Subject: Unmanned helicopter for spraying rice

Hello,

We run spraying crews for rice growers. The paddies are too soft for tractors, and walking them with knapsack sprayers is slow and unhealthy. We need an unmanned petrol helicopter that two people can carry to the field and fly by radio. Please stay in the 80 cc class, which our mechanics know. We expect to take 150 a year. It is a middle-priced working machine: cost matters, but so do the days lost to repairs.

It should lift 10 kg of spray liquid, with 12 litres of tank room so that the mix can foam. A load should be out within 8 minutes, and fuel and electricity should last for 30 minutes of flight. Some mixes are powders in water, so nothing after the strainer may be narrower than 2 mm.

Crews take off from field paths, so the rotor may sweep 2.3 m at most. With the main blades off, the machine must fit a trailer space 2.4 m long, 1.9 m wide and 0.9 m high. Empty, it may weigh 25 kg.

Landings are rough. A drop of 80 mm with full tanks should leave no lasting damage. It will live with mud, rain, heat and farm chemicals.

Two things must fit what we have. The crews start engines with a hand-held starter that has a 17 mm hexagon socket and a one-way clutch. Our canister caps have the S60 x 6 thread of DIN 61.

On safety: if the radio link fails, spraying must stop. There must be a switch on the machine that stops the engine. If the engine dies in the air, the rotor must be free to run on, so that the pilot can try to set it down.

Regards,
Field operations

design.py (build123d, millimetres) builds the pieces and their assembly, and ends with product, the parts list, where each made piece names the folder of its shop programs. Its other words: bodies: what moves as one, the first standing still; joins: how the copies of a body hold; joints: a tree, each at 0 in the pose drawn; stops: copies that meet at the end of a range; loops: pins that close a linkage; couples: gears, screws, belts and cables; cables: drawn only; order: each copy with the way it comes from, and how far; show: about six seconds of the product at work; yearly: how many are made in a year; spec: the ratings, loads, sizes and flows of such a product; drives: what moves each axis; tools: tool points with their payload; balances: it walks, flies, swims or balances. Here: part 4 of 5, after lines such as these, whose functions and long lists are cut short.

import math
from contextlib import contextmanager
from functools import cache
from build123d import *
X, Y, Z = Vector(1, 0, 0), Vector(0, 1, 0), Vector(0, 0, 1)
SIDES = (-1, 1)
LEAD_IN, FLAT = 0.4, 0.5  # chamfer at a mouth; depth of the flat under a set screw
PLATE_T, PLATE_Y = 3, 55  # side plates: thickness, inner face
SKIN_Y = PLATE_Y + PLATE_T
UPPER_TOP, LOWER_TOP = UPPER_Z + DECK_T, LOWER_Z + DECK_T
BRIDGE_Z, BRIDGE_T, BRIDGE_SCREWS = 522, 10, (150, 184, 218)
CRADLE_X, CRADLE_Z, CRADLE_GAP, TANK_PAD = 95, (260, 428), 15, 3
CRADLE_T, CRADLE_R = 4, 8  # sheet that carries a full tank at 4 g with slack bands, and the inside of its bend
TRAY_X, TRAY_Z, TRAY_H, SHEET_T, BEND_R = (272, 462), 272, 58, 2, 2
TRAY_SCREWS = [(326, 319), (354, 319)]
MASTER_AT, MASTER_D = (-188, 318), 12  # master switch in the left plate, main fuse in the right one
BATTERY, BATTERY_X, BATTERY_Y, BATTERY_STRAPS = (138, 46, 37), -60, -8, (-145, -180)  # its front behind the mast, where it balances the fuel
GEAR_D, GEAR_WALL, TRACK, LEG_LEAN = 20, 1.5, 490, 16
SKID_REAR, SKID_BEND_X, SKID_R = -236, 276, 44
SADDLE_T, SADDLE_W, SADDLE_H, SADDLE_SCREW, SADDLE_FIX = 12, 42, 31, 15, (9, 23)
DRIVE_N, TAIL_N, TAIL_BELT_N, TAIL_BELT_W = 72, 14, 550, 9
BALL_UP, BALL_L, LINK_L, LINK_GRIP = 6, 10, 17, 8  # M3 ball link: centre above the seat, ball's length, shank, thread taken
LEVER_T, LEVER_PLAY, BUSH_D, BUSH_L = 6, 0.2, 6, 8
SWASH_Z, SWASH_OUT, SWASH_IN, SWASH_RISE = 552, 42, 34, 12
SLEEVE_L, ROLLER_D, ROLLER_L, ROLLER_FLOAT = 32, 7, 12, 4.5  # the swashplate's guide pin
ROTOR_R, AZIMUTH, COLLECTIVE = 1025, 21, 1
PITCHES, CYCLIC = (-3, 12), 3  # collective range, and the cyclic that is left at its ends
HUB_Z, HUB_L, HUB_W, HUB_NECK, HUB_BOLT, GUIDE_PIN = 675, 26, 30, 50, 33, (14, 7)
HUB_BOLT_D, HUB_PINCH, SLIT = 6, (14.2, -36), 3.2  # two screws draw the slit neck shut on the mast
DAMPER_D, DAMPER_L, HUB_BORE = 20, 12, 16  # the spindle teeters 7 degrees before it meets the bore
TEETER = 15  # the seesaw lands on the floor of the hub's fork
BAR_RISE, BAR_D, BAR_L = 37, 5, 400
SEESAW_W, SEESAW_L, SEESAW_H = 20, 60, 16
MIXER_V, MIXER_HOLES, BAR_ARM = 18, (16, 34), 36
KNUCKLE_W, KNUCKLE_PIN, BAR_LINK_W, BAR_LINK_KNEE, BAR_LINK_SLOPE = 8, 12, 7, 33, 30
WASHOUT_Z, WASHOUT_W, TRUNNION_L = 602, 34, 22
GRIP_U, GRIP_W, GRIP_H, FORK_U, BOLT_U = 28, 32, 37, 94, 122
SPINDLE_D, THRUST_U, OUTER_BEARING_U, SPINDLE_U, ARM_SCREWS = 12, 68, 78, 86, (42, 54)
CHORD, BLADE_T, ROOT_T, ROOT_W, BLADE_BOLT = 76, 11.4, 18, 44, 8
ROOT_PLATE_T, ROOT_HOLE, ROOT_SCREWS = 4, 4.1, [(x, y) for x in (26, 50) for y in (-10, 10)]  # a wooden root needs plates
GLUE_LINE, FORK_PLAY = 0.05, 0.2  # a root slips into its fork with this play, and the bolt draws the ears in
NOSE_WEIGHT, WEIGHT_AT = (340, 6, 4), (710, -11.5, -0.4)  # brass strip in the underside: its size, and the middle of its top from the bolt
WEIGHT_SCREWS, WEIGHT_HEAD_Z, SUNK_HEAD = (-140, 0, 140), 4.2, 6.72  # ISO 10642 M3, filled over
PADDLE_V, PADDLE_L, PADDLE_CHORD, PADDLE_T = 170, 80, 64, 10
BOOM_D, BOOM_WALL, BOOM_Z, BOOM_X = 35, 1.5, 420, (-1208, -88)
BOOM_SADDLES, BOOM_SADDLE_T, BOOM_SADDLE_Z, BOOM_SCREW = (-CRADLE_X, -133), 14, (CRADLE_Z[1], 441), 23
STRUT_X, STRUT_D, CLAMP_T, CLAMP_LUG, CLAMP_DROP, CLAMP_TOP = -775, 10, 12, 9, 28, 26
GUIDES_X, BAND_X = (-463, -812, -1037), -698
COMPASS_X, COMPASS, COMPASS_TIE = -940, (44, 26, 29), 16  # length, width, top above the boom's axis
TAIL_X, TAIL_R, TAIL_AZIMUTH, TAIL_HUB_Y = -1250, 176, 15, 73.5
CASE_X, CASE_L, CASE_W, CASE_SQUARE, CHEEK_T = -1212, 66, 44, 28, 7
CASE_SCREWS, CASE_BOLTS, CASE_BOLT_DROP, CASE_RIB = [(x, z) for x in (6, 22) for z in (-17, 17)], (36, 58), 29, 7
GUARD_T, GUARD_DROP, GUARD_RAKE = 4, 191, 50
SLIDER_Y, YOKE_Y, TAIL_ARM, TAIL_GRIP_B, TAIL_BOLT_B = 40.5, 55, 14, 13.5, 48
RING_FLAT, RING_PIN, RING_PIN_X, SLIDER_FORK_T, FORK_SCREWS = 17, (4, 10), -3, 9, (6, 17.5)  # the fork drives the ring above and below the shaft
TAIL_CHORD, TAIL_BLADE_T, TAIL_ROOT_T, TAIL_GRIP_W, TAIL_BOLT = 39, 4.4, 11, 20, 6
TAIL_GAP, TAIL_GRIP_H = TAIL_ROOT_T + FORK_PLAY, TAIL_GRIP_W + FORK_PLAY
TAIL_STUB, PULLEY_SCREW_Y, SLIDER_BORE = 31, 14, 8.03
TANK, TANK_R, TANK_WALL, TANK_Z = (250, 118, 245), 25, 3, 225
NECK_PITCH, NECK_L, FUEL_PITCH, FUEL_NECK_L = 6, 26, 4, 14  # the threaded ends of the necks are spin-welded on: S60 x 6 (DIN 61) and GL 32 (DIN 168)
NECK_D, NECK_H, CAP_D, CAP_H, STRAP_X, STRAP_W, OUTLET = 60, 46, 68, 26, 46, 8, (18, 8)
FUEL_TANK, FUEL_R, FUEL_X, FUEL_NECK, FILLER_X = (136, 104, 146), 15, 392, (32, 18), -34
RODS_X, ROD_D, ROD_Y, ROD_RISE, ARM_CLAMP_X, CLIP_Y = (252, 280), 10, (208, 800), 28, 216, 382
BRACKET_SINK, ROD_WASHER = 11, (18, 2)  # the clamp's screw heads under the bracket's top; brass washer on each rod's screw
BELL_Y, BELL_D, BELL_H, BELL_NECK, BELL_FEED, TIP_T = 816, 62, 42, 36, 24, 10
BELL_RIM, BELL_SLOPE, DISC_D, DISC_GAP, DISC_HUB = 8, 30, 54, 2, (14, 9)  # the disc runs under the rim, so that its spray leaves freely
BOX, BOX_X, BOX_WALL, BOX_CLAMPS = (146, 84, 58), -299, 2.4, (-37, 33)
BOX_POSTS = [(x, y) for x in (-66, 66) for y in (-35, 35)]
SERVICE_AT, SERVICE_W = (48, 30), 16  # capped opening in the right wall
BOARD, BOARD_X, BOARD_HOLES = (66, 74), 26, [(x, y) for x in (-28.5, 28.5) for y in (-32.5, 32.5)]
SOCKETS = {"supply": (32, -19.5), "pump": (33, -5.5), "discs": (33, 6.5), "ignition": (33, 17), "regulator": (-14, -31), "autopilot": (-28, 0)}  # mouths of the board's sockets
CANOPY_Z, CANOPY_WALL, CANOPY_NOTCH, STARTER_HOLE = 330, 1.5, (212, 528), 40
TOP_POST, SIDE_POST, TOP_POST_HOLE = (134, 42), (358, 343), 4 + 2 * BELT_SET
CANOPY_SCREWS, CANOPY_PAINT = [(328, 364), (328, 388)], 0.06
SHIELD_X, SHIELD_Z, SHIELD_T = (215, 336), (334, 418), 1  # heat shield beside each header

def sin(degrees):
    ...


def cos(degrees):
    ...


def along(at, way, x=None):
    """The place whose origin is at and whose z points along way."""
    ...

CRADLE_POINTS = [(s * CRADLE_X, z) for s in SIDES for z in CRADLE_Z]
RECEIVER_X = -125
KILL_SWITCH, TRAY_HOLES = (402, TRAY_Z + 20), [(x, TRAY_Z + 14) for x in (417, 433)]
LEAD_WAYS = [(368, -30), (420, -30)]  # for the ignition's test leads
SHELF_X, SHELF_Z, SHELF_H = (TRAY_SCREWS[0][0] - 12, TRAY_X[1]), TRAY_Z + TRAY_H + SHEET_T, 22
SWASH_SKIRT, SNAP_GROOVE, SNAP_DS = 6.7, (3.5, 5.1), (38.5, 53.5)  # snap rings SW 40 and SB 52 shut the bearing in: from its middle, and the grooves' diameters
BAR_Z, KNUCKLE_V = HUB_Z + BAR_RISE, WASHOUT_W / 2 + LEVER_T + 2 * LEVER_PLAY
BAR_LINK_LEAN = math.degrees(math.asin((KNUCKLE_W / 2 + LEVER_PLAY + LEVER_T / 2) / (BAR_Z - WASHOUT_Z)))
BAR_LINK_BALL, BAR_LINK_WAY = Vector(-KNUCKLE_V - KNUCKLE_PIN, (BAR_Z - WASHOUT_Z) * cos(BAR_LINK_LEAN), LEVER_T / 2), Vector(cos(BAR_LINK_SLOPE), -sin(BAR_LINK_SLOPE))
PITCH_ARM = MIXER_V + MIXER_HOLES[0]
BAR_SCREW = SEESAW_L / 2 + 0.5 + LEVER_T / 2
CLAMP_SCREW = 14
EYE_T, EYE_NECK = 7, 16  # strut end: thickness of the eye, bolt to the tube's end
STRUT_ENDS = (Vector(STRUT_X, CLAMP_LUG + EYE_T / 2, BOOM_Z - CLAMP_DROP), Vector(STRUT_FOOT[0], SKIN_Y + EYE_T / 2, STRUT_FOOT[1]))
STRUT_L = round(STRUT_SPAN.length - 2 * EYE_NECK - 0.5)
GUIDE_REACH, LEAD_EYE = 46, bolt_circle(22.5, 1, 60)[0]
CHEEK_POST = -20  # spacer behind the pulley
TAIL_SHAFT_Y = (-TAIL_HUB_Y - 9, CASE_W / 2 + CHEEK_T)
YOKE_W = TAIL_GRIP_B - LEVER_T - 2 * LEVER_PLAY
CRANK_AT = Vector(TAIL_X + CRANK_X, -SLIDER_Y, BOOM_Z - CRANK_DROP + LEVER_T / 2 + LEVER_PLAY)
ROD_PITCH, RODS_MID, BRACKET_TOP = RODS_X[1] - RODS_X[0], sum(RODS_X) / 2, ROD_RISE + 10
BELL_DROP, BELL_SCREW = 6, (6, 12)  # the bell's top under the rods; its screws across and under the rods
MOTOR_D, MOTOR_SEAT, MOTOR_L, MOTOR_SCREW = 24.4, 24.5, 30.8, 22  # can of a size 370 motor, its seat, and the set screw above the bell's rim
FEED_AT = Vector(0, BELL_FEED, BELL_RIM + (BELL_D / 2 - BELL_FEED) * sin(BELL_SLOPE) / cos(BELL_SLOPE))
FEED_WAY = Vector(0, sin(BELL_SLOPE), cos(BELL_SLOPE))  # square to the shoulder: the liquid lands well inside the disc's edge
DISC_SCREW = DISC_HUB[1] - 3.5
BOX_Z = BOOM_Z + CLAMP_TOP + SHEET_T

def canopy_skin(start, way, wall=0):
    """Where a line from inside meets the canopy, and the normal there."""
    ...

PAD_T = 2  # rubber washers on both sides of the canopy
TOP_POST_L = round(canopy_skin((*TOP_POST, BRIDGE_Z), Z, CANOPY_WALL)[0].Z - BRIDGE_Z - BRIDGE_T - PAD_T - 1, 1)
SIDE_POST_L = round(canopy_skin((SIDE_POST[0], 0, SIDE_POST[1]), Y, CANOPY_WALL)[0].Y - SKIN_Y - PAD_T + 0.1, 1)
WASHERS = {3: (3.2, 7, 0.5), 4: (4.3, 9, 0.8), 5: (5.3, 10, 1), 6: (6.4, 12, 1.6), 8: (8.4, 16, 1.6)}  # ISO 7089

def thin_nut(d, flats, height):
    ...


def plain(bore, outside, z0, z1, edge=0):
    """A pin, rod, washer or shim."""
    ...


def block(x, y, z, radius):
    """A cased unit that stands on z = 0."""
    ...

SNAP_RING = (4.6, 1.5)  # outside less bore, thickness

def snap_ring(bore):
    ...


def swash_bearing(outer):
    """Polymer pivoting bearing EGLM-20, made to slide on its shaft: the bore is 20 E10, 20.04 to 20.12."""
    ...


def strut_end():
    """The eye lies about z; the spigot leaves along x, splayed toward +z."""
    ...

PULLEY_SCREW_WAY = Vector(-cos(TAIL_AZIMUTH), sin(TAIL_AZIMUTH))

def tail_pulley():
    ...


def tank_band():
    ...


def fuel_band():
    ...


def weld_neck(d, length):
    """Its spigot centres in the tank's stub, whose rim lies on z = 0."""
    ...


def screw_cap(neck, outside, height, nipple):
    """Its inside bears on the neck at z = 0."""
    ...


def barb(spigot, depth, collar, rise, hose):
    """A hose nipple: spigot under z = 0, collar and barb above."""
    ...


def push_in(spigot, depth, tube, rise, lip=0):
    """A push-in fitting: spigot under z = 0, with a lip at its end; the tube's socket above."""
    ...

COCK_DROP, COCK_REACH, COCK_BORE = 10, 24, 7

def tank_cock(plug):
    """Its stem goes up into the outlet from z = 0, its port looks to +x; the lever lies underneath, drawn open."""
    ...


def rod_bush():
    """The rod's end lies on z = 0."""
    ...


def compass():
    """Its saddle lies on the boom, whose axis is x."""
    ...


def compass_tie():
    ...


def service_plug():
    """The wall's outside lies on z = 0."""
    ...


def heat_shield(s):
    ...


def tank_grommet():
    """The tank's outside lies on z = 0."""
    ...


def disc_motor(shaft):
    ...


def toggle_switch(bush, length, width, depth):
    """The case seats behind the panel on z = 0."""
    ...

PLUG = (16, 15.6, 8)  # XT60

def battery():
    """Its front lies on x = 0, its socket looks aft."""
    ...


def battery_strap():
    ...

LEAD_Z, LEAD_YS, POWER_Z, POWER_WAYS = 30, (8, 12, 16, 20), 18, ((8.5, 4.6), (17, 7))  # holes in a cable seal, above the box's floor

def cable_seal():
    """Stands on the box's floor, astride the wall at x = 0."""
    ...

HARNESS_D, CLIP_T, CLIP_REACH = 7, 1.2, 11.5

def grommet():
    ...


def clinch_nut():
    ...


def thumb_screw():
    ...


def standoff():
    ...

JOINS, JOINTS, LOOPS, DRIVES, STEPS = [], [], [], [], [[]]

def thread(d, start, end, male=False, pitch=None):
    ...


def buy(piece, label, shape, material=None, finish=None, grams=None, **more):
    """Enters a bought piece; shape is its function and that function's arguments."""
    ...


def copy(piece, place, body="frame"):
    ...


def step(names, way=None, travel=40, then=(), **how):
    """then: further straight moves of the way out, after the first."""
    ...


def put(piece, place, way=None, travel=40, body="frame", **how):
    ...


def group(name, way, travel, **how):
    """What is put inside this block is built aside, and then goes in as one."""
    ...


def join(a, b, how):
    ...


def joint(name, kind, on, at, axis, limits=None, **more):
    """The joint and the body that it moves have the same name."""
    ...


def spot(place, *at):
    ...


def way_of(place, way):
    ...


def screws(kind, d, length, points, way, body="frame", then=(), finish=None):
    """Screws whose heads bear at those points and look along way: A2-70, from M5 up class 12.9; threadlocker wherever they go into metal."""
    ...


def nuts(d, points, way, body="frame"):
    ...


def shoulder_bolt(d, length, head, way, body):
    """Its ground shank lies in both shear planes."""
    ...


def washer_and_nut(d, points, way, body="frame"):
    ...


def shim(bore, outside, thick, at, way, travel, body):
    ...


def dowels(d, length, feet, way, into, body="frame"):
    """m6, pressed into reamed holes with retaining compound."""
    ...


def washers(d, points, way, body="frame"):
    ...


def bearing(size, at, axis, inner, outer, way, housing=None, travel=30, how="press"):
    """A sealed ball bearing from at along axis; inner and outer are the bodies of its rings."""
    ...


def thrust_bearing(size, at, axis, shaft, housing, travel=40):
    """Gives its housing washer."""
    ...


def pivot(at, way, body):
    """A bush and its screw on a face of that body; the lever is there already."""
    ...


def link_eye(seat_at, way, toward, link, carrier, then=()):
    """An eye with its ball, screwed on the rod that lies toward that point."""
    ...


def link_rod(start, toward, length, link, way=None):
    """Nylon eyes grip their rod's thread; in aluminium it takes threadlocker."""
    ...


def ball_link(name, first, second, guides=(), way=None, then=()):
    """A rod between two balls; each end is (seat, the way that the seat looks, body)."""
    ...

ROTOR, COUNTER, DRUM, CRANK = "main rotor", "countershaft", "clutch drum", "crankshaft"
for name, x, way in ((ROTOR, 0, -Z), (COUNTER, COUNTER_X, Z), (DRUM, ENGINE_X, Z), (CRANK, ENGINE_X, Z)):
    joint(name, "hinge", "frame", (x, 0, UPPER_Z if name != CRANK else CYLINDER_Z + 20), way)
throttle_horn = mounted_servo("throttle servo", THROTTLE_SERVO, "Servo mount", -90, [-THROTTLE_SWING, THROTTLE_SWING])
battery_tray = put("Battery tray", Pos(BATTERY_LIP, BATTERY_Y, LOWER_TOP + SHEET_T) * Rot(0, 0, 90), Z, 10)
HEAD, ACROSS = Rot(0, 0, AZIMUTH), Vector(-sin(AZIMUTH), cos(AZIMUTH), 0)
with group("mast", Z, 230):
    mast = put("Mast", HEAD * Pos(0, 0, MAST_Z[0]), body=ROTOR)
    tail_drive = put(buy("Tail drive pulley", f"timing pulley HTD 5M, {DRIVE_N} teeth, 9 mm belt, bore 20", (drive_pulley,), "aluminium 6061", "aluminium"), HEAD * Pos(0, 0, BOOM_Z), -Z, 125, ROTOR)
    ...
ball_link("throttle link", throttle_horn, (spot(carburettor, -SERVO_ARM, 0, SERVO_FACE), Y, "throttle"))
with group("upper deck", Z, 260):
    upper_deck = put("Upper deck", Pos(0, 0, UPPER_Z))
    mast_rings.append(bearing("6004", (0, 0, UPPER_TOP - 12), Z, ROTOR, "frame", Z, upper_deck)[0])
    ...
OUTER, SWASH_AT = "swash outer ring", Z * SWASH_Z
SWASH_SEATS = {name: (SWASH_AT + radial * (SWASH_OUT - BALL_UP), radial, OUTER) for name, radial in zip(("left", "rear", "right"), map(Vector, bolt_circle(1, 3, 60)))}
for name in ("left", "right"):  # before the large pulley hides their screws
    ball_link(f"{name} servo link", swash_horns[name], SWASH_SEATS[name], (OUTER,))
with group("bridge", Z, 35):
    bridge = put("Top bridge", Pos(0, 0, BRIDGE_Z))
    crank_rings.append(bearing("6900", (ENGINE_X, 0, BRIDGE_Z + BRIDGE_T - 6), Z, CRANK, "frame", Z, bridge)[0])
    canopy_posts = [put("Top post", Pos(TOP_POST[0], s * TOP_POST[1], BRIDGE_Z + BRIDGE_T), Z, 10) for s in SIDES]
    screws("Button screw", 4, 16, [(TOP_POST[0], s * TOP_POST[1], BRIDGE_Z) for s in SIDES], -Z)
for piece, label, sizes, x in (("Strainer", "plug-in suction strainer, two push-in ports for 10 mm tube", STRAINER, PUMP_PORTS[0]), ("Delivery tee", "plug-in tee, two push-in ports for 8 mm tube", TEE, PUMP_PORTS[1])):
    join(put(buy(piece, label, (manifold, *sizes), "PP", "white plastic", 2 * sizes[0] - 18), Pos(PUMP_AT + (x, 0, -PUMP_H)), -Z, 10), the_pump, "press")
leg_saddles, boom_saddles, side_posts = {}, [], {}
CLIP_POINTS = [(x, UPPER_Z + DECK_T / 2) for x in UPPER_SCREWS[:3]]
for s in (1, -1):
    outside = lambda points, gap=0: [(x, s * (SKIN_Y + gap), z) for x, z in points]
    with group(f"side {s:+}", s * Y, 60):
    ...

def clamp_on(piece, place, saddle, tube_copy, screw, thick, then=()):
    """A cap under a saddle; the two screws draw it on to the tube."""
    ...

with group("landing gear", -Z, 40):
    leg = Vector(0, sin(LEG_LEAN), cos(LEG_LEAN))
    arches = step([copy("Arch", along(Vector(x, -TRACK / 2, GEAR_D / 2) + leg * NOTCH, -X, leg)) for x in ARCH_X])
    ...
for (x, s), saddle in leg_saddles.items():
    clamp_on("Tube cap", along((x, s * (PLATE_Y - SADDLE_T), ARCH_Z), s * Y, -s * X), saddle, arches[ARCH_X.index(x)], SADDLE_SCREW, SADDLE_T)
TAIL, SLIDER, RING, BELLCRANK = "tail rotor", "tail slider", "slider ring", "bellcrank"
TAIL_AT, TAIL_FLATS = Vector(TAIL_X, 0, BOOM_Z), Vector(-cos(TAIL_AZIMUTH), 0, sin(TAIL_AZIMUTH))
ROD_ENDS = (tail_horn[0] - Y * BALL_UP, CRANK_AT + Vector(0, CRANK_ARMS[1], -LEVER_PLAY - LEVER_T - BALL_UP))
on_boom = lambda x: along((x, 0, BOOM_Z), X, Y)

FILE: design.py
lead_eyes = []
with group("boom", -X, BOOM_X[1] - TAIL_X + 20):
    boom = put("Boom", on_boom(BOOM_X[0]))
    for x in sorted((*(BOX_X + x for x in BOX_CLAMPS), STRUT_X, BAND_X, *GUIDES_X), reverse=True):
        travel = x - BOOM_X[0] + 15
        if x in (*GUIDES_X, BAND_X):
            rod = ROD_ENDS[0] + (ROD_ENDS[1] - ROD_ENDS[0]) * ((x - ROD_ENDS[0].X) / (ROD_ENDS[1].X - ROD_ENDS[0].X))
            place = along((x, 0, BOOM_Z), X, (0, rod.Y, rod.Z - BOOM_Z))
            join(put("Boom band" if x == BAND_X else "Rod guide", place, -X, travel), boom, "glue")
            lead_eyes.append(spot(place, *LEAD_EYE))
        else:
            join(put("Boom clamp", on_boom(x), -X, travel), boom, "clamp")
for x, saddle in zip(BOOM_SADDLES, boom_saddles):
    clamp_on("Boom cap", on_boom(x - BOOM_SADDLE_T / 2), saddle, boom, BOOM_SCREW, BOOM_SADDLE_T, [-X * (x + 245)])
box_lugs = [Vector(BOX_X + x, 0, BOOM_Z - CLAMP_DROP) for x in BOX_CLAMPS]
screws("Cap screw", 4, 25, [p - Y * CLAMP_LUG for p in box_lugs], -Y)
nuts(4, [p + Y * CLAMP_LUG for p in box_lugs], Y)
buy("Strut end", "boom strut end, nylon, 8 mm spigot, 4 mm eye", (strut_end,), "PA6-GF30", "light grey plastic", 2)
for s in SIDES:
    top, foot = (Vector(p.X, s * p.Y, p.Z) for p in STRUT_ENDS)
    line = (foot - top).normalized()
    with group(f"strut {s:+}", s * Y, 20):
        strut = put("Strut", along((top + foot) / 2 - line * STRUT_L / 2, line))
        for at, k in ((top, 1), (foot, -1)):
            join(put("Strut end", along(at, k * s * Y, Vector(line.X, 0, line.Z) * k), -k * line, 25), strut, "glue")
    screws("Button screw", 4, 20, [foot + s * Y * EYE_T / 2], s * Y)
screws("Cap screw", 4, 40, [STRUT_ENDS[0] + Y * EYE_T / 2], Y)
nuts(4, [(STRUT_X, -CLAMP_LUG - EYE_T, STRUT_ENDS[0].Z)], -Y)

# Tail case and shaft
join(put("Tail case", on_boom(CASE_X), -X, CASE_L + 55), boom, "clamp")
put("Tail guard", along((CASE_X + CASE_BOLTS[0], CASE_RIB + GUARD_T, BOOM_Z - CASE_BOLT_DROP), -Y, X), Y, 10)
screws("Cap screw", 3, 25, [(CASE_X + x, CASE_RIB + GUARD_T, BOOM_Z - CASE_BOLT_DROP) for x in CASE_BOLTS], Y)
nuts(3, [(CASE_X + x, -CASE_RIB, BOOM_Z - CASE_BOLT_DROP) for x in CASE_BOLTS], -Y)

with group("tail shaft", Y, 100):
    tail_shaft = put("Tail shaft", along(TAIL_AT + Y * TAIL_SHAFT_Y[0], Y, TAIL_FLATS), body=TAIL)
    in_hub = thread(4, *(PULLEY_SCREW_WAY * r - Z * PULLEY_SCREW_Y for r in (4, 9)))
    tail_wheel = put(buy("Tail pulley", f"timing pulley HTD 5M, {TAIL_N} teeth, 9 mm belt, bore 8", (tail_pulley,), "steel", "steel", threads=[in_hub]), along(TAIL_AT, -Y, X), Y, 60, TAIL)
    screws("Set screw", 4, 5, [TAIL_AT + Y * PULLEY_SCREW_Y + TAIL_FLATS * (9 - FLAT)], TAIL_FLATS, TAIL)
for s in (1, -1):
    face = TAIL_AT + s * Y * CASE_W / 2
    with group(f"cheek {s:+}", s * Y, 70):
        cheek = put("Tail cheek", along(face, s * Y, X))
        join(bearing("698", face, s * Y, TAIL, "frame", -s * Y, cheek)[0], tail_shaft, "press")
    if s > 0:
        put("Tail post", along(face + X * CHEEK_POST, -Y), -X, 20)
    screws("Button screw", 4, 16, [face + (CHEEK_POST, s * CHEEK_T, 0)], s * Y)
    screws("Button screw", 3, 12, [(CASE_X + x, face.Y + s * CHEEK_T, BOOM_Z + z) for x, z in CASE_SCREWS if s > 0 or z > 0], s * Y)
put("Crank bracket", Pos(CRANK_AT), -Y, 10)
screws("Cap screw", 3, 18, [(CASE_X + x, -CASE_W / 2 - CHEEK_T - 5, BOOM_Z + z) for x, z in CASE_SCREWS if z < 0], -Y)
joint(TAIL, "hinge", "frame", TAIL_AT, -Y)

# Tail pitch: x along a blade, z outward along the shaft
TAIL_FRAME = along(TAIL_AT, -Y, (sin(TAIL_AZIMUTH), 0, cos(TAIL_AZIMUTH)))
ring_at = TAIL_AT - Y * SLIDER_Y
on_ring, crank_foot = along(ring_at, -Y, X), CRANK_AT - Z * (LEVER_PLAY + LEVER_T)
with group("tail slider", -Y, 100):
    slider = put("Tail slider", TAIL_FRAME * Pos(0, 0, SLIDER_Y), body=SLIDER)
    with group("slider ring", -Y, 28):
        collar = put("Slider ring", on_ring, body=RING)  # its lip lies outboard, and bears the pull of the blades
        join(bearing("6800", ring_at + Y * 2.5, -Y, SLIDER, RING, Y, collar)[0], slider, "press")
        for s in SIDES:
            dowels(*RING_PIN, [ring_at + (RING_PIN_X, 0, s * (RING_FLAT - RING_PIN[1] / 2))], s * Z, collar, RING)
    join(put("Tail yoke", TAIL_FRAME * Pos(0, 0, YOKE_Y), -Y, 22, SLIDER), slider, "press")  # the bore is reamed again afterwards
    with group("bellcrank", X, 24):
        put("Bellcrank", Pos(crank_foot), body=BELLCRANK)
        put("Slider fork", on_ring, Z, 10, BELLCRANK)
        screws("Button screw", 3, 12, [(TAIL_X + x, ring_at.Y, crank_foot.Z) for x in FORK_SCREWS], -Z, BELLCRANK)
pivot(CRANK_AT, -Z, "frame")
joint(SLIDER, "slide", TAIL, ring_at, -Y, [-5.9, 3.6])
joint(RING, "hinge", SLIDER, ring_at, -Y)
tail_hub = put("Tail hub", TAIL_FRAME * along((0, 0, TAIL_HUB_Y), X, Y), -Y, 25, TAIL)
screws("Set screw", 4, 4, [spot(TAIL_FRAME, 0, 8 - FLAT, TAIL_HUB_Y)], TAIL_FLATS, TAIL)
for k in (1, 2):
    arm, grip, link = TAIL_FRAME * Rot(0, 0, 180 * (k - 1)) * Pos(0, 0, TAIL_HUB_Y), f"tail pitch {k}", f"tail link {k}"
    out, shaft_way, on_axis = way_of(arm, X), way_of(arm, Z), lambda b: spot(arm, b, 0, 0)
    with group(grip, out, 25):
        holder = put("Tail grip", arm, body=grip)
        join(bearing("688", on_axis(TAIL_GRIP_B), out, TAIL, grip, -out, holder)[0], tail_hub, "press")
    thrust_bearing("F8-16M", on_axis(TAIL_GRIP_B + 7), out, TAIL, grip)  # 5 kN static, for a pull of 2.1 kN
    shim(8, 11, 0.5, on_axis(TAIL_STUB - 5.5), out, 35, TAIL)
    bearing("688", on_axis(TAIL_STUB - 5), out, TAIL, grip, out, holder, 35)
    washers(5, [on_axis(TAIL_STUB)], out, TAIL)
    screws("Cap screw", 5, 10, [on_axis(TAIL_STUB + WASHERS[5][2])], out, TAIL)
    low, high = spot(arm, YOKE_W, TAIL_ARM, YOKE_Y - TAIL_HUB_Y), spot(arm, TAIL_GRIP_B, TAIL_ARM, 0)
    put("Tail link", along(low + out * LEVER_PLAY, out, shaft_way), way_of(arm, Y), 15, link)
    pivot(low, out, SLIDER)
    pivot(high, -out, grip)
    put("Tail blade", arm * Pos(TAIL_BOLT_B, 0, 0) * Rot(180, 0, 0), out, 25, grip)
    shoulder_bolt(TAIL_BOLT, TAIL_GRIP_W, spot(arm, TAIL_BOLT_B, 0, TAIL_GRIP_H / 2), shaft_way, grip)
    washer_and_nut(5, [spot(arm, TAIL_BOLT_B, 0, -TAIL_GRIP_H / 2)], -shaft_way, grip)
    joint(grip, "hinge", TAIL, on_axis(TAIL_GRIP_B + 8), -out, [-15, 25])
    joint(link, "hinge", SLIDER, low + out * LEVER_T / 2, out, [-5, 5])
    LOOPS.append({"between": [link, grip], "at": list(high - out * LEVER_T / 2), "axis": list(out)})
joint(BELLCRANK, "hinge", "frame", CRANK_AT, Z, [-10, 10])
LOOPS += [{"between": [BELLCRANK, RING], "at": list(ring_at + (RING_PIN_X, 0, s * (RING_FLAT + 2.5))), "axis": list(Z), "type": "slot", "along": list(X)} for s in SIDES]
line, length = (ROD_ENDS[1] - ROD_ENDS[0]).normalized(), int((ROD_ENDS[1] - ROD_ENDS[0]).length - 2 * (LINK_L - LINK_GRIP))
link_rod((ROD_ENDS[0] + ROD_ENDS[1]) / 2 - line * length / 2, line, length, "tail pushrod", line)
for (seat_at, way, body), other, then in ((tail_horn, ROD_ENDS[1], [-Y * 22, -X * 80]), ((ROD_ENDS[1] + Z * BALL_UP, -Z, BELLCRANK), ROD_ENDS[0], [])):
    link_eye(seat_at, way, other, "tail pushrod", body, then)
    screws("Cap screw", 3, 16, [seat_at + way * BALL_L], way, body, then[1:])
joint("tail pushrod", "ball", "tail servo", ROD_ENDS[0], line, [-40, 40])
LOOPS.append({"between": ["tail pushrod", BELLCRANK], "at": list(ROD_ENDS[1]), "axis": list(Z), "type": "ball"})

# Swashplate and washout
BALL, INNER, WASHOUT, SEESAW, BAR = "collective", "swash tilt", "washout", "bar teeter", "bar pitch"
SPHERE_AT = SWASH_AT + Z * SWASH_RISE
HALVES = {1: HEAD, 2: HEAD * Rot(0, 0, 180)}
with group("swashplate", Z, 125):
    inner_ring = put("Swash inner ring", Pos(SWASH_AT) * HEAD, body=INNER)
    sphere = [buy(f"Swash {part}", "polymer spherical plain bearing EGLM-20, 20 E10 x 35 x 16, self-lubricating", (swash_bearing, part == "socket"), "PA6-GF30", "black plastic") for part in ("ball", "socket")]
    join(step([copy(sphere[0], Pos(SPHERE_AT), BALL), copy(sphere[1], Pos(SPHERE_AT), INNER)], Z, 20)[1], inner_ring, "press")
    with group("outer ring", -Z, 20):
        outer_ring = put("Swash outer ring", Pos(SWASH_AT) * Rot(180, 0, 0), body=OUTER)  # lip up: the servos pull it down to lift
        join(bearing("6808", SWASH_AT - Z * 3.5, Z, INNER, OUTER, -Z, outer_ring, how="glue")[0], inner_ring, "glue")  # retaining compound, as a press would pinch the thin rings
    for size, bore, holder in (("SW 40", SNAP_DS[0], inner_ring), ("SB 52", SNAP_DS[1] - SNAP_RING[0], outer_ring)):
        clip = buy(f"Snap ring {size}", f"snap ring {size} x 1.5, a circlip without lugs", (snap_ring, bore), "spring steel", "blackened steel", flexible=True)
        join(put(clip, along(SWASH_AT - Z * SNAP_GROOVE[0], -Z), -Z, 10, INNER if holder == inner_ring else OUTER), holder, "snap")
joint(BALL, "slide", ROTOR, SPHERE_AT, Z, [-14, 7])
joint(INNER, "ball", BALL, SPHERE_AT, Z, [-13, 13])
joint(OUTER, "hinge", INNER, SWASH_AT, Z)
for name in ("left", "right"):
    seat_at, radial, _ = SWASH_SEATS[name]
    screws("Cap screw", 3, 16, [seat_at + radial * BALL_L], radial, OUTER)
ball_link("rear servo link", swash_horns["rear"], SWASH_SEATS["rear"], (OUTER,), Y, (Z * 25, Y * 120))
sleeve_at = SWASH_AT - X * (SWASH_OUT - BALL_UP + BALL_L)
put("Guide sleeve", along(sleeve_at, -X), -X, SLEEVE_L + 4, OUTER)
roller_at = sleeve_at - X * (SLEEVE_L - ROLLER_FLOAT - ROLLER_L / 2)
put("Guide roller", along(roller_at + X * ROLLER_L / 2, -X), -X, 20, "guide roller")
screws("Cap screw", 3, 50, [sleeve_at - X * SLEEVE_L], -X, OUTER)
joint("guide roller", "slide", OUTER, roller_at, X, [-ROLLER_FLOAT, ROLLER_FLOAT])
LOOPS.append({"between": ["frame", "guide roller"], "at": list(roller_at), "axis": list(X), "type": "slot", "along": list(Z)})
KNUCKLES = {k: half * along((-BAR_ARM, KNUCKLE_V, WASHOUT_Z), Y, (-cos(BAR_LINK_LEAN), 0, sin(BAR_LINK_LEAN))) for k, half in HALVES.items()}
with group("washout", Z, 70):
    put("Washout base", HEAD * Pos(0, 0, WASHOUT_Z), body=WASHOUT)
    joint(WASHOUT, "slide", ROTOR, Z * WASHOUT_Z, Z, [-7.5, 4])
    for k, half in HALVES.items():
        arm, link, u, v = f"washout arm {k}", f"washout link {k}", way_of(half, X), way_of(half, Y)
        root, tip = spot(half, 0, WASHOUT_W / 2, WASHOUT_Z), spot(half, SWASH_IN, WASHOUT_W / 2, WASHOUT_Z)
        with group(arm, v, 10):
            put("Washout arm", along(root + v * LEVER_PLAY, v, u), body=arm)
            put("Knuckle", KNUCKLES[k], v, 10, f"knuckle {k}")
            pivot(KNUCKLES[k].position, -v, f"knuckle {k}")
        pivot(root, v, WASHOUT)
        put("Trunnion", along(tip, -v, Z), u, 15, link)
        pivot(tip, v, link)
        foot = spot(half, SWASH_IN, 0, SWASH_Z + SWASH_RISE)
        link_rod(foot + Z * (LINK_L - LINK_GRIP), Z, WASHOUT_Z + 4 - SWASH_Z - SWASH_RISE - LINK_L + LINK_GRIP, link, -Z)
        link_eye(foot - u * BALL_UP, u, foot + Z, link, INNER)
        joint(arm, "hinge", WASHOUT, root + v * LEVER_T / 2, v, [-14, 20])
        joint(link, "hinge", arm, tip + v * LEVER_T / 2, v, [-22, 14])
        joint(f"knuckle {k}", "hinge", arm, KNUCKLES[k].position - v * LEVER_T / 2, v, [-22, 14])
        LOOPS.append({"between": [link, INNER], "at": list(foot), "axis": list(u), "type": "ball"})
for half in HALVES.values():
    screws("Cap screw", 3, 16, [spot(half, SWASH_IN - BALL_UP + BALL_L, 0, SWASH_Z + SWASH_RISE)], way_of(half, X), INNER)

# Hub, grips and stabiliser bar
HUB_AT = Z * HUB_Z
GRIPS = {k: half * Pos(HUB_AT) * Rot(-COLLECTIVE, 0, 0) for k, half in HALVES.items()}
with group("rotor head", Z, 70):
    hub = put("Hub", HEAD * Pos(HUB_AT), body=ROTOR)
    dowels(3, 40, [spot(half, *GUIDE_PIN, HUB_Z - HUB_NECK + 9) for half in HALVES.values()], -Z, hub, ROTOR)
    put("Spindle", along(HUB_AT, way_of(HEAD, X)), way_of(HEAD, X), 115, ROTOR)
    for k, place in GRIPS.items():
        grip, u, v, on_axis = f"blade pitch {k}", way_of(place, X), way_of(place, Y), lambda r: spot(place, r, 0, 0)
        joint(grip, "hinge", ROTOR, on_axis(GRIP_U + 20), -u, [PITCHES[0] - CYCLIC - COLLECTIVE, PITCHES[1] + CYCLIC - COLLECTIVE])
        damper = buy("Damper", "rotor head damper, rubber sleeve 12 x 20 x 12, 80 Shore A", (plain, SPINDLE_D, DAMPER_D, 0, DAMPER_L, LEAD_IN), "rubber NBR", "black rubber")
        put(damper, along(on_axis(GRIP_U - 1), -u), u, 75, ROTOR)
        shim(12, 18, 1, on_axis(GRIP_U - 1), u, 62, ROTOR)
        with group(grip, u, 62):
            holder = put("Main grip", place, body=grip)
            bearing("6001", on_axis(GRIP_U), u, ROTOR, grip, -u, holder)
            put("Pitch arm", place, v, 10, grip)
            screws("Button screw", 3, 10, [spot(place, r, GRIP_W / 2 + 4, 0) for r in ARM_SCREWS], v, grip)
        thrust_bearing("51101", on_axis(THRUST_U), u, ROTOR, grip, 75)
        shim(12, 18, 1, on_axis(OUTER_BEARING_U - 1), u, 65, ROTOR)
        bearing("6001", on_axis(OUTER_BEARING_U), u, ROTOR, grip, u, holder, 65)  # 2.4 kN static, for 0.85 kN at full collective
        put("Thrust cap", along(on_axis(SPINDLE_U), u), u, 65, ROTOR)
        screws("Cap screw", 6, 16, [on_axis(SPINDLE_U + 3)], u, ROTOR)
    with group("seesaw", Z, 25):
        seesaw = put("Seesaw", HEAD * Pos(0, 0, BAR_Z), body=SEESAW)
        for half in HALVES.values():
            bearing("685", spot(half, 0, SEESAW_L / 2 - 5, BAR_Z), way_of(half, Y), BAR, SEESAW, way_of(half, Y), seesaw)
    put("Stabiliser bar", along(Z * BAR_Z, ACROSS, Z), ACROSS, BAR_L / 2 + 35, BAR)
    joint(SEESAW, "hinge", ROTOR, Z * BAR_Z, way_of(HEAD, X), [-TEETER, TEETER])
    joint(BAR, "hinge", SEESAW, Z * BAR_Z, ACROSS, [-12, 12])
    for half in HALVES.values():
        pivot(spot(half, SEESAW_W / 2, 0, BAR_Z), way_of(half, X), SEESAW)
    for k, half in HALVES.items():
        u, v = way_of(half, X), way_of(half, Y)
        root = spot(half, SEESAW_W / 2, MIXER_V, BAR_Z)
        put("Mixer", along(root + u * LEVER_PLAY, u, v), u, 10, f"mixer {k}")
        pivot(root, u, SEESAW)
        joint(f"mixer {k}", "hinge", SEESAW, root + u * LEVER_T / 2, u, [-30, 30])
        shim(5, 8, 0.5, spot(half, 0, SEESAW_L / 2, BAR_Z), v, BAR_L / 2, BAR)
        put("Bar arm", half * Pos(0, 0, BAR_Z), v, BAR_L / 2 + 10, BAR)
        screws("Set screw", 3, 4, [spot(half, 0, BAR_SCREW, BAR_Z + BAR_D / 2 - FLAT + 4)], Z, BAR)
        put(buy("Jam nut M5", "ISO4035 M5", (thin_nut, 5, 8, 2.5), finish="stainless steel"), along(spot(half, 0, PADDLE_V, BAR_Z), -v), v, 35, BAR)
        put("Paddle", along(spot(half, 0, PADDLE_V, BAR_Z), Z, v), v, 35, BAR)
shoulder_bolt(HUB_BOLT_D, HUB_W, HUB_AT - Z * HUB_BOLT - ACROSS * HUB_W / 2, -ACROSS, ROTOR)
washer_and_nut(5, [HUB_AT - Z * HUB_BOLT + ACROSS * HUB_W / 2], ACROSS, ROTOR)
for half in HALVES.values():
    screws("Cap screw", 4, 25, [spot(half, HUB_PINCH[0], HUB_W / 2, HUB_Z + HUB_PINCH[1])], way_of(half, Y), ROTOR)
join(hub, mast, "clamp")
for k, half in HALVES.items():
    u, v, face = way_of(half, X), way_of(half, Y), SEESAW_W / 2 + LEVER_PLAY + LEVER_T
    on_mixer = [(spot(half, face, MIXER_V + r, BAR_Z), u, f"mixer {k}") for r in MIXER_HOLES]
    ball_link(f"pitch link {k}", on_mixer[0], (spot(GRIPS[k], GRIP_U, PITCH_ARM, 0), -u, f"blade pitch {k}"), way=v)
    ball_link(f"swash link {k}", (spot(half, 0, SWASH_IN - BALL_UP, SWASH_Z + SWASH_RISE), v, INNER), on_mixer[1])
    link, out, seat_at = f"bar link {k}", way_of(KNUCKLES[k], X), spot(half, BALL_UP - BAR_ARM, 0, BAR_Z)
    foot = spot(KNUCKLES[k], KNUCKLE_W / 2, 0, KNUCKLE_PIN)
    place = along(foot + out * (LEVER_PLAY + LEVER_T), -out, v)
    ball, down = spot(place, *BAR_LINK_BALL), way_of(place, BAR_LINK_WAY)
    with group(link, -u, 8):
        put("Bar link", place, body=link)
        link_rod(ball + down * (LINK_L - LINK_GRIP), down, 2 * LINK_GRIP, link, -down)
        link_eye(seat_at, -u, ball + down, link, BAR)
    pivot(foot, out, f"knuckle {k}")
    screws("Cap screw", 3, 16, [seat_at - u * BALL_L], -u, BAR)
    joint(link, "hinge", f"knuckle {k}", foot + out * LEVER_T / 2, out, [-2, 2])
    LOOPS.append({"between": [link, BAR], "at": list(ball), "axis": list(u), "type": "ball"})

# Nose tray, ignition and fuel
TRAY_FLOOR = TRAY_Z + SHEET_T
with group("nose tray", X, 110):
    tray = put("Nose tray", Pos(TRAY_X[0], 0, TRAY_Z))
    switch = buy("Kill switch", "miniature toggle switch, on-off, 12 V 3 A, M6 bush", (toggle_switch, 6, 13, 8, 12), "steel", "nickel", 6, threads=[thread(6, (0, 0, 8), (0, 0, 0), True, 0.75)])
    put(switch, along((KILL_SWITCH[0], SHEET_T - PLATE_Y, KILL_SWITCH[1]), -Y, Z), Y, 20)
    put(buy("Switch nut", "ISO4035 M6x0.75", (thin_nut, 6, 10, 3.2)), along((KILL_SWITCH[0], -PLATE_Y, KILL_SWITCH[1]), -Y), -Y, 16)
    join(put(buy("Ignition", "twin CDI ignition 6 to 14 V 1 A", (block, 64, 40, 24, 3), "ABS", "aluminium", 170), Pos(314, -26, TRAY_FLOOR), Z, 60), tray, "glue")  # on foam tape
    step([copy(buy("Grommet", "soft grommet for a 16 mm hole in 2 mm sheet", (grommet,), "rubber EPDM", "black rubber"), Pos(x, y, TRAY_Z)) for x, y in LEAD_WAYS], -Z, 10)
    with group("fuel shelf", Z, 25):
        shelf = put("Fuel shelf", Pos(SHELF_X[0], 0, SHELF_Z) * Rot(180, 0, 0))
        for s in SIDES:
            for nut in step([copy(buy("Clinch nut", "CLINCH M4", (clinch_nut,)), along((x, s * (PLATE_Y - 2 * SHEET_T), z), -s * Y)) for x, z in TRAY_SCREWS], -s * Y, 5):
                join(nut, shelf, "press")
for s in SIDES:
    screws("Button screw", 4, 12, [(x, s * SKIN_Y, z) for x, z in TRAY_SCREWS], s * Y)
FUEL_TOP = SHELF_Z + FUEL_TANK[2] + FUEL_NECK[1]
for piece, standard, d, length, pitch in (("Fuel neck", "GL 32", FUEL_NECK[0], FUEL_NECK_L, FUEL_PITCH), ("Tank neck", "DIN 61 (S60 x 6)", NECK_D, NECK_L, NECK_PITCH)):
    buy(piece, f"spin-weld tank fitting with thread {standard}", (weld_neck, d, length), "HDPE", "#e6e8ec plastic", threads=[thread(d, (0, 0, length), (0, 0, 0), True, pitch)])
with group("fuel tank", X, 60):
    fuel_tank = put("Fuel tank", Pos(FUEL_X, 0, SHELF_Z))
    join(put("Fuel neck", Pos(FUEL_X + FILLER_X, 0, FUEL_TOP - FUEL_NECK_L), Z, 10), fuel_tank, "weld")
put(buy("Fuel cap", "fuel tank cap GL 32 with pickup, filter and vent", (screw_cap, FUEL_NECK[0], 38, 16, 8), "PA6", "black plastic", 18, threads=[thread(FUEL_NECK[0], (0, 0, -12), (0, 0, 0), pitch=FUEL_PITCH)]), Pos(FUEL_X + FILLER_X, 0, FUEL_TOP), Z, 15)
strap = put(buy("Fuel band", "stainless worm-drive hose clip, band 8 mm, 620 round", (fuel_band,), "stainless steel 304", "stainless steel", flexible=True), Pos(FUEL_X - 7, 0, TRAY_Z), in_place="opened")
join(strap, fuel_tank, "clamp")
join(strap, tray, "clamp")

# Battery: unplugged and unstrapped, it slides out aft
BATTERY_AT = Vector(BATTERY_X, BATTERY_Y, LOWER_TOP + SHEET_T)
pack = put(buy("Battery", "hard-case lithium polymer pack 3S 11.1 V 8 Ah with protection, thermistor and XT60 socket", (battery,), "ABS", "black plastic", 530), Pos(BATTERY_AT), -X, BATTERY[0] + 30, then=[-Y * 120])
buy("Battery strap", "hook-and-loop strap, 16 x 200", (battery_strap,), "nylon webbing", "black cloth", 3, flexible=True)
for strap in step([copy("Battery strap", Pos(x, BATTERY_Y, BATTERY_AT.Z)) for x in BATTERY_STRAPS], in_place="tied"):
    join(strap, pack, "tie")
    join(strap, battery_tray, "tie")
PLUG_AT = BATTERY_AT + (-BATTERY[0] - PLUG[0] / 2, 0, BATTERY[2] / 2)
join(put(buy("Battery plug", "plug XT60, 30 A", (block, PLUG[2], PLUG[1], PLUG[0], 1), "PA6", "#e8c21a plastic", 4), along(PLUG_AT, X, Z), -X, 12), pack, "press")  # its spring contacts grip

# Controller box and receiver; the bought units stand on foam tape
BOARD_AT = Vector(BOX_X + BOARD_X, 0, BOX_Z + 12)
with group("box floor", Z, 20):
    box_floor = put("Box floor", Pos(BOX_X, 0, BOX_Z - SHEET_T))
    buy("Standoff", "hexagon standoff M3 x 12, tapped through", (standoff,), "brass", "nickel", threads=[thread(3, (0, 0, 0), (0, 0, 12))])
    step([copy("Standoff", Pos(BOARD_AT + (x, y, -12))) for x, y in BOARD_HOLES], Z, 10)
    screws("Button screw", 3, 6, [(BOARD_AT.X + x, y, BOX_Z - SHEET_T) for x, y in BOARD_HOLES], -Z)
screws("Button screw", 3, 8, [(BOX_X + x, s * CLAMP_SCREW, BOX_Z) for x in BOX_CLAMPS for s in SIDES], Z)
put("Power board", Pos(BOARD_AT), Z, 15)
screws("Button screw", 3, 6, [BOARD_AT + (x, y, 1.6) for x, y in BOARD_HOLES], Z)
PILOT_X, REGULATOR_X = BOX_X - 54, BOX_X - 20
join(put(buy("Regulator", "voltage regulator 7.4 V 20 A", (block, 24, 44, 16, 3), "aluminium", "black anodised", 45), Pos(REGULATOR_X, 0, BOX_Z), Z, 20), box_floor, "glue")
buy("Cable seal", "split rubber cable entry seal, six holes", (cable_seal,), "rubber EPDM", "black rubber")
step([copy("Cable seal", Pos(BOX_X + (BOX[0] - BOX_WALL) / 2, 0, BOX_Z) * Rot(0, 0, turn)) for turn in (0, 180)], Z, 10)
join(put(buy("Autopilot", "helicopter autopilot 5 V with gyros, barometer, governor and a back-up supply from its servo rail", (block, 26, 54, 40, 3), "aluminium", "black anodised", 90), Pos(PILOT_X, 0, BOX_Z), Z, 20), box_floor, "glue")
put("Box cover", Pos(BOX_X, 0, BOX_Z), Z, 60)
put(buy("Service plug", "square blind grommet for a 16 mm opening", (service_plug,), "rubber EPDM", "#6d6f75 rubber"), along((BOX_X + SERVICE_AT[0], -BOX[1] / 2, BOX_Z + SERVICE_AT[1]), -Y, X), -Y, 8)
for s in SIDES:
    screws("Tapping screw", 2.9, 13, [(BOX_X + x, y, BOX_Z - SHEET_T) for x, y in BOX_POSTS if s * y > 0], -Z, then=[s * Y * 60])
join(put(buy("Receiver", "2.4 GHz receiver and data radio 5 V", (block, 32, 46, 34, 3), "ABS", "black plastic", 40), Pos(RECEIVER_X - 2, 0, UPPER_TOP), Z, 20), upper_deck, "glue")
sensor = put(buy("Compass", "GNSS receiver and compass module 5 V, with tube saddle", (compass,), "ABS", "black plastic", 18), Pos(COMPASS_X, 0, BOOM_Z), Z, 15)  # 600 behind the nearest power lead
buy("Compass tie", "cable tie 4.8 x 200, nylon", (compass_tie,), "PA6", "black plastic", flexible=True)
for tie in step([copy("Compass tie", Pos(COMPASS_X + s * COMPASS_TIE, 0, BOOM_Z)) for s in SIDES], in_place="tied"):
    join(tie, sensor, "tie")
    join(tie, boom, "tie")

# Spray tanks
TANK_Y = SKIN_Y + CRADLE_GAP + CRADLE_T + TANK_PAD + TANK[1] / 2
buy("Tank cap", "vented canister cap DIN 61 (S60 x 6) with seal", (screw_cap, NECK_D, CAP_D, CAP_H, 1), "PP", "#0a63d6 plastic", 22, threads=[thread(NECK_D, (0, 0, 4 - CAP_H), (0, 0, 0), pitch=NECK_PITCH)])
buy("Outlet grommet", "tank grommet FKM for a 12 mm hole in a 3 mm wall", (tank_grommet,), "rubber FKM", "black rubber")
buy("Tank outlet", "barbed tank outlet 9 mm, push-in port for 10 mm tube", (push_in, 9, 8.2, 10, 15, 0.5), "PP", "white plastic", 3)
COCK, COCK_Z = "angle shut-off valve, quarter turn, 10 mm stem and push-in port", TANK_Z - 16.5
buy("Tank cock", COCK, (tank_cock, False), "PP", "white plastic", 9)
buy("Cock lever", COCK, (tank_cock, True), "PP", "white plastic", 3)
buy("Tank pad", "self-adhesive rubber strip 18 x 3, 140 long", (block, 18, 140, TANK_PAD, 1), "rubber EPDM", "black rubber")
buy("Tank band", "stainless worm-drive hose clip, band 8 mm, 710 round", (tank_band,), "stainless steel 304", "steel", flexible=True)
for s in SIDES:
    seat_place = Pos(0, s * (SKIN_Y + CRADLE_GAP + CRADLE_T), TANK_Z) * Rot(0, 0, 90 - 90 * s)
    step([copy("Cradle spacer", along((x, s * SKIN_Y, z), s * Y)) for x, z in CRADLE_POINTS], s * Y, 10)
    cradle = put("Tank cradle", seat_place, s * Y, 10)
    for_screws = [(x, s * (SKIN_Y + CRADLE_GAP + CRADLE_T), z) for x, z in CRADLE_POINTS]
    screws("Button screw", 4, 30, for_screws, s * Y)
    for pad in step([copy("Tank pad", seat_place * along((k * (CRADLE_X - 4), 0, TANK[2] / 2), Y, X)) for k in SIDES], s * Y, 10):
        join(pad, cradle, "glue")
    with group(f"tank {s:+}", Z + s * Y * 0.2, 40):
        vessel = put("Spray tank", Pos(0, s * TANK_Y, TANK_Z))
        join(put("Tank neck", Pos(0, s * TANK_Y, TANK_Z + TANK[2] + NECK_H - NECK_L), Z, 10), vessel, "weld")
        seal = put("Outlet grommet", along((OUTLET[0], s * TANK_Y, TANK_Z), -Z), -Z, 10)
        outlet = put("Tank outlet", along((OUTLET[0], s * TANK_Y, TANK_Z - 1.5), -Z), -Z, 12)
        for hard in (outlet, vessel):
            join(hard, seal, "press")  # between them they squeeze the grommet by a quarter
        put("Tank cap", Pos(0, s * TANK_Y, TANK_Z + TANK[2] + NECK_H), Z, 25)
    for strap in step([copy("Tank band", seat_place * Pos(k * STRAP_X, 0, 0)) for k in SIDES], in_place="opened"):
        join(strap, vessel, "clamp")
        join(strap, cradle, "clamp")
    # With the cock shut the strainer comes off dry; with the hose pulled off the strainer, it drains the tank
    at, name = Vector(OUTLET[0], s * TANK_Y, COCK_Z), "left cock" if s > 0 else "right cock"
    cock = step([copy("Tank cock", Pos(at)), copy("Cock lever", Pos(at), name)], -Z, 15)
    join(cock[0], outlet, "press")  # the port's collet grips the stem
    joint(name, "hinge", "frame", at - Z * COCK_DROP, s * Z, [0, 90], holds_by=cock)

# Spray arms
RAIL_Y, RAIL_Z = TRACK / 2 - 2 * SKID_R * sin(LEG_LEAN), GEAR_D / 2 + 2 * SKID_R * cos(LEG_LEAN)
ROD_Z = RAIL_Z + ROD_RISE
BELL_Z = ROD_Z - BELL_DROP - BELL_H
MOTOR = "small brushed DC motor 370, sealed, 12 V 0.7 A, 6 mN m at 5000 rpm"  # throwing 0.75 l/min takes 4.8 mN m
buy("Disc motor", MOTOR, (disc_motor, False), "steel", "zinc steel", 48)
buy("Disc motor shaft", MOTOR, (disc_motor, True), "steel", "steel")
buy("Rod inlet", "push-in port for 8 mm tube with 8 mm spigot", (push_in, 7.9, 10, 8, 22), "brass", "brass")
buy("Anti-drip valve", "anti-drip check valve 0.3 bar, 8 mm spigot, hose barb 4 mm", (barb, 7.9, 8, 10, 8, 4.4), "brass", "brass")
buy("Rod bush", "rubber grommet sleeve for an 8 mm bore, 4 mm cable hole", (rod_bush,), "rubber EPDM", "black rubber")
buy("Rod washer", "brass washer 4.3 x 18 x 2", (plain, 4.3, ROD_WASHER[0], 0, ROD_WASHER[1], LEAD_IN), "brass", "brass")
buy("Bell barb", "hose barb 4 mm, M5 x 9", (barb, 5, 9, 7, 1, 4.4), "brass", "brass", threads=[thread(5, (0, 0, 0), (0, 0, -9), True)])
for s, name in zip(SIDES, ("right spray disc", "left spray disc")):
    out = s * Y
    with group(f"spray arm {s:+}", Z, 25):
        bracket = put("Spray bracket", Pos(ARM_CLAMP_X, s * RAIL_Y, RAIL_Z))
        rods = step([copy("Spray rod", along((x, s * ROD_Y[0], ROD_Z), out)) for x in RODS_X], out, 30)
        clip = put("Rod clip", along((RODS_MID, s * CLIP_Y, ROD_Z), out, X), out, ROD_Y[1] - CLIP_Y + 5)
        step([copy("Rod washer", Pos(x, s * RAIL_Y, RAIL_Z + BRACKET_TOP)) for x in RODS_X], Z, 10)
        screws("Button screw", 4, 6, [(x, s * RAIL_Y, RAIL_Z + BRACKET_TOP + ROD_WASHER[1]) for x in RODS_X], Z, finish="blackened steel")
        join(put("Rod inlet", along((RODS_X[1], s * ROD_Y[0], ROD_Z), -out), -out, 12), rods[1], "glue")
        with group(f"nozzle {s:+}", out, 15):
            face = Pos(RODS_MID, s * BELL_Y, BELL_Z) * Rot(0, 0, 90 - 90 * s)
            put("Nozzle bell", face)
            motor = step([copy("Disc motor", face), copy("Disc motor shaft", face, name)], -Z, 35)
            screws("Set screw", 3, 6, [spot(face, MOTOR_D / 2 + 6, 0, MOTOR_SCREW)], s * X)
            put("Spray disc", face * along((0, 0, -DISC_GAP), -Z, X), -Z, 15, name)
            screws("Set screw", 3, 6, [spot(face, 7 - FLAT, 0, -DISC_GAP - DISC_SCREW)], s * X, name)
            put("Bell barb", face * along(FEED_AT, FEED_WAY), way_of(face, FEED_WAY), 12)
            tip = put("Tip bracket", along((RODS_MID, s * ROD_Y[1], ROD_Z), -out, s * X), -out, 10)
            screws("Cap screw", 3, 16, [(RODS_MID + k * BELL_SCREW[0], s * (ROD_Y[1] - TIP_T), ROD_Z - BELL_SCREW[1]) for k in SIDES], -out)
        join(put("Anti-drip valve", along((RODS_X[1], s * ROD_Y[1], ROD_Z), out), out, 10), rods[1], "glue")
        for y, way in zip(ROD_Y, (-out, out)):
            join(put("Rod bush", along((RODS_X[0], s * y, ROD_Z), way), way, 10), rods[0], "press")
        for rod in rods:
            for holder in (bracket, clip, tip):
                join(rod, holder, "glue")
    for half in (bracket, put("Arm cap", along((ARM_CLAMP_X, s * RAIL_Y, RAIL_Z), X, Y), -Z, 22, then=[out * 80])):
        join(half, skids[s], "clamp")
    bolts = [Vector(ARM_CLAMP_X + SADDLE_T / 2, s * RAIL_Y + k * SADDLE_SCREW, RAIL_Z) for k in SIDES]
    screws("Cap screw", 4, 35, [p + Z * (BRACKET_TOP - BRACKET_SINK) for p in bolts], Z)
    joint(name, "hinge", "frame", face.position, Z)
    DRIVES.append({"joint": name, "by": motor, "rated": 0.006, "peak": 0.025, "speed": 30000})

# Canopy and main blades
buy("Canopy pad", "rubber washer 4 x 12 x 2", (plain, 3.9, 12, 0, PAD_T), "rubber EPDM", "black rubber")
buy("Thumb screw", "nylon thumb screw M4 x 12", (thumb_screw,), "PA6", "white plastic", 1, threads=[thread(4, (0, 0, 0), (0, 0, -12), True)])
posts = [(Vector(TOP_POST[0], s * TOP_POST[1], BRIDGE_Z + BRIDGE_T + TOP_POST_L), Z) for s in SIDES] + [(Vector(SIDE_POST[0], s * (SKIN_Y + SIDE_POST_L), SIDE_POST[1]), s * Y) for s in SIDES]
for (at, way), post in zip(posts, canopy_posts + [side_posts[s] for s in SIDES]):
    join(put("Canopy pad", along(at, way), way, 8), post, "glue")

with group("canopy", Z, 60, then=[X * 450]):
    shell = put("Canopy", Pos(0, 0, 0))
    for s, name in zip(SIDES, ("Right heat shield", "Left heat shield")):
        mat = buy(name, "self-adhesive aluminised glass cloth, 1 mm, 120 x 84", (heat_shield, s), "glass-fibre cloth", "aluminium", 8, flexible=True)
        join(put(mat, Pos(0, 0, 0), -s * Y, 10, then=[-Z * 110]), shell, "glue")
        for x, z in CANOPY_SCREWS:  # they pin the shield's front edge
            outside, normal = canopy_skin((x, 0, z), s * Y)
            screws("Button screw", 3, 8, [outside + normal * CANOPY_PAINT], normal)
            washer_and_nut(3, [canopy_skin(outside - normal * 10, normal, CANOPY_WALL)[0] - normal * SHIELD_T], -normal)
for at, way in posts:
    outside = canopy_skin(at, way)[0]
    join(put("Canopy pad", along(outside - way * 0.1, way), way, 8), put("Thumb screw", along(outside + way * (PAD_T - 0.3), way), way, 15), "press")
for k, place in GRIPS.items():
    grip, u, up = f"blade pitch {k}", way_of(place, X), way_of(place, Z)
    with group(f"main blade {k}", u, 55):
        root = place * Pos(BOLT_U, 0, 0)
        wing = put("Main blade", root, body=grip)
        join(put("Nose weight", root * along(Vector(WEIGHT_AT) - (NOSE_WEIGHT[0] / 2, 0, NOSE_WEIGHT[2] / 2), X, Y), -up, 8, grip), wing, "glue")  # epoxy, filled flush
        screws("Countersunk screw", 3, 8, [spot(root, WEIGHT_AT[0] + x, WEIGHT_AT[1], WEIGHT_HEAD_Z) for x in WEIGHT_SCREWS], up, grip, finish="blackened steel")
        face = ROOT_T / 2 + GLUE_LINE + ROOT_PLATE_T
        for s, z in zip(SIDES, (-face, face - ROOT_PLATE_T)):
            join(put("Root plate", root * Pos(0, 0, z), up * s, 12, grip), wing, "glue")
        screws("Button screw", 4, 35, [spot(root, x, y, face) for x, y in ROOT_SCREWS], up, grip, finish="blackened steel")
        nuts(4, [spot(root, x, y, -face) for x, y in ROOT_SCREWS], -up, grip)
    for s in SIDES:
        washers(BLADE_BOLT, [spot(root, 0, 0, s * GRIP_H / 2)], up * s, grip)
    face = GRIP_H / 2 + WASHERS[BLADE_BOLT][2]
    shoulder_bolt(BLADE_BOLT, 40, spot(root, 0, 0, face), up, grip)
    washer_and_nut(6, [spot(root, 0, 0, -face)], -up, grip)


# ---------------------------------------------------------------- Cables and hoses, inside the frame

def cable(d, finish, corners, radius=None):
    """Straight runs between corners, with a bend of that radius at each, or of what the runs leave room for."""
    points = [Vector(c) for c in corners]
    runs = [b - a for a, b in zip(points, points[1:])]
    need = [0, *((radius or 6 * d) * math.tan(math.radians(a.get_angle(b) / 2)) for a, b in zip(runs, runs[1:])), 0]
    room = [min(1, run.length / (a + b + 1e-9)) for run, a, b in zip(runs, need, need[1:])]
    back = [0, *(n * min(a, b) for n, a, b in zip(need[1:], room, room[1:])), 0]
    marks = []
    for k, run in enumerate(runs):
        way, before = run.normalized(), runs[k - 1].normalized()
        if k and (turn := before.get_angle(way)) > 50:  # the middle of a wide bend
            marks.append((points[k] + (way - before).normalized() * back[k] * math.tan(math.radians(turn / 4)), (way + before).normalized()))
        marks += [(points[k] + way * back[k], way), (points[k + 1] - way * back[k + 1], way)]
    through = []
    for at, way in marks:
        if through and (at - Vector(through[-1][1])).length < (d if len(through) > 1 else 0.01):
            through.pop()
        through.append(["frame", [round(v, 2) for v in at], [round(v, 3) for v in way]])
    return {"d": d, "finish": finish, "through": through}


def twin(d, finishes, corners, radius):
    """Plus and minus side by side."""
    points = [Vector(c) for c in corners]
    aside = [Vector(1, 1, 1) * 0.36 * d for _ in points]
    for end, next_to in ((0, 1), (-1, -2)):
        way = (points[end] - points[next_to]).normalized()
        aside[end] -= way * aside[end].dot(way)
    return [cable(d, finish, [p + a * s for p, a in zip(points, aside)], radius) for s, finish in zip(SIDES, finishes)]


BLACK, RED, ORANGE, HOSE = "black rubber", "#c8202c plastic", "#e0592a plastic", "#cfd4d2 plastic"
TERMINAL_Z, PILOT_FRONT, PILOT_Z, SEAL_X = BOX_Z + POWER_Z, PILOT_X + 13, BOX_Z + LEAD_Z, BOX_X + BOX[0] / 2 - BOX_WALL
KILL_BACK, HARNESS_Y, HARNESS_Z = 14 - PLATE_Y, SKIN_Y + CLIP_T + HARNESS_D / 2, CLIP_POINTS[0][1] - CLIP_REACH
(MASTER_X, MASTER_Z), MASTER_BACK = MASTER_AT, PLATE_Y - 20


def to_pilot(y, x=-204):
    """In through a cable seal, and over the board to the autopilot's sockets."""
    return [(x, y, PILOT_Z), (PILOT_FRONT, y, PILOT_Z)]


def socket(name, y=0, z=0):
    return Vector(BOARD_AT.X + SOCKETS[name][0], SOCKETS[name][1] + y, TERMINAL_Z + z)


def to_board(y, plug, x=-206):
    """In through a cable seal, and over to a plug on the board."""
    return [(x, y, TERMINAL_Z), (SEAL_X - 3, y, TERMINAL_Z), plug]


# Rails. 11.1 V, 9 A (20 A for a moment): battery, plug, main fuse T 16 A, master switch, on 2.5 mm2 to the board's XT60 inlet J1. Every lead ends in a keyed plug of its own.
# Regulator: J6 (XT30), 2.5 mm2; it gives 7.4 V, 20 A on 2.5 mm2 to the autopilot's servo rail. Five servos (4 A peak each): the autopilot's outputs, a lead each.
# 5 V, 0.5 A: F4, the board's converter and J5, for autopilot, receiver and compass; should it fail, the autopilot feeds all three from the servo rail.
# Pump (3 A): F1, J2 and Q1, orange lead. Disc motors (0.7 A each): F2, J3 and Q2, twin leads through the rear rods. A fault in either blows its own fuse alone.
# Ignition (1 A): F3, K1, a choke and J4, by the harness. K1, an optical relay, and the kill switch both lie in its plus, and either stops the engine.
# The crank sensor feeds the ignition, whose speed signal comes back on J4's third pole and reaches the governor through an opto-coupler.
# Each lead to a servo, sensor or the ignition is drawn as one cable for its cores, and the ties inside the frame are left out
CABLES = [
    cable(3, RED, [PLUG_AT - Y * 3.6, PLUG_AT - (16, 3.6, 0), (-222, -32, MASTER_Z), (MASTER_X - 5, -32, MASTER_Z)]),  # battery to main fuse
    cable(3, RED, [(MASTER_X, 35 - SKIN_Y, MASTER_Z), (MASTER_X, -4, MASTER_Z), (MASTER_X, 14, MASTER_Z - 7), (MASTER_X, MASTER_BACK, MASTER_Z - 7)]),  # on to the master switch
    cable(3, RED, [(MASTER_X, MASTER_BACK, MASTER_Z + 7), (MASTER_X, 20, MASTER_Z + 7), (-208, -40, 332), (-208, -40, 436), *to_board(-18.6, socket("supply", -3.6))], 12),  # and to the board
    cable(3, BLACK, [PLUG_AT + Y * 3.6, PLUG_AT + (-22, 3.6, 0), (-224, -36, 384), (-212, -34, 420), (-198, -26, 446), *to_board(-15.4, socket("supply", 3.6), -200)], 12),  # battery minus
    *(cable(3, finish, [socket("regulator", z=14) + X * x, socket("regulator", z=31) + X * x, (REGULATOR_X + x, -14, TERMINAL_Z + 31), (REGULATOR_X + x, -14, BOX_Z + 16)], 12) for x, finish in ((2.5, RED), (-2.5, BLACK))),  # to the regulator
    *(cable(3, finish, [(REGULATOR_X - 4, y, BOX_Z + 16), (REGULATOR_X - 4, y, BOX_Z + 28), (PILOT_FRONT, y, BOX_Z + 28)], 11) for y, finish in ((2, RED), (-2, BLACK))),  # servo rail
    cable(3, ORANGE, [socket("autopilot", z=5), socket("autopilot", z=18), (PILOT_FRONT, 0, TERMINAL_Z + 18)], 12),  # 5 V, the three switching signals and the speed signal
    cable(HARNESS_D, BLACK, [(282, -33, 293), (247, -36, 293), (247, -36, 466), (230, -35, 506), (176, -34, 508), (128, -43, 508), (94, -72, 504), (62, -HARNESS_Y, HARNESS_Z), (-178, -HARNESS_Y, HARNESS_Z),
                             *to_board(17, socket("ignition"), -190)], 28),  # harness to the ignition
    cable(2, RED, [(346, -14, 280), (403, -14, 280), (403, -24, KILL_SWITCH[1] - 3), (403, KILL_BACK, KILL_SWITCH[1] - 3)]),  # to the kill switch
    cable(2, RED, [(401, KILL_BACK, KILL_SWITCH[1] + 3), (401, -22, KILL_SWITCH[1] + 3), (370, -22, 294), (346, -22, 294)]),  # and back
    cable(3, BLACK, [(346, -32, 286), (366, -30, 286), (370, -30, 250), (380, -44, 232), (372, -48, 212)]),  # lead for a rev counter
    cable(3, RED, [(346, -12, 288), (392, -6, 288), (420, -26, 298), (423, -30, 240), (436, -52, 190), (412, -62, 160)]),  # leads for testing the ignition
    cable(3, BLACK, [(346, -12, 292), (390, -8, 292), (416, -27, 302), (418, -29, 240), (430, -50, 194), (426, -54, 176)]),
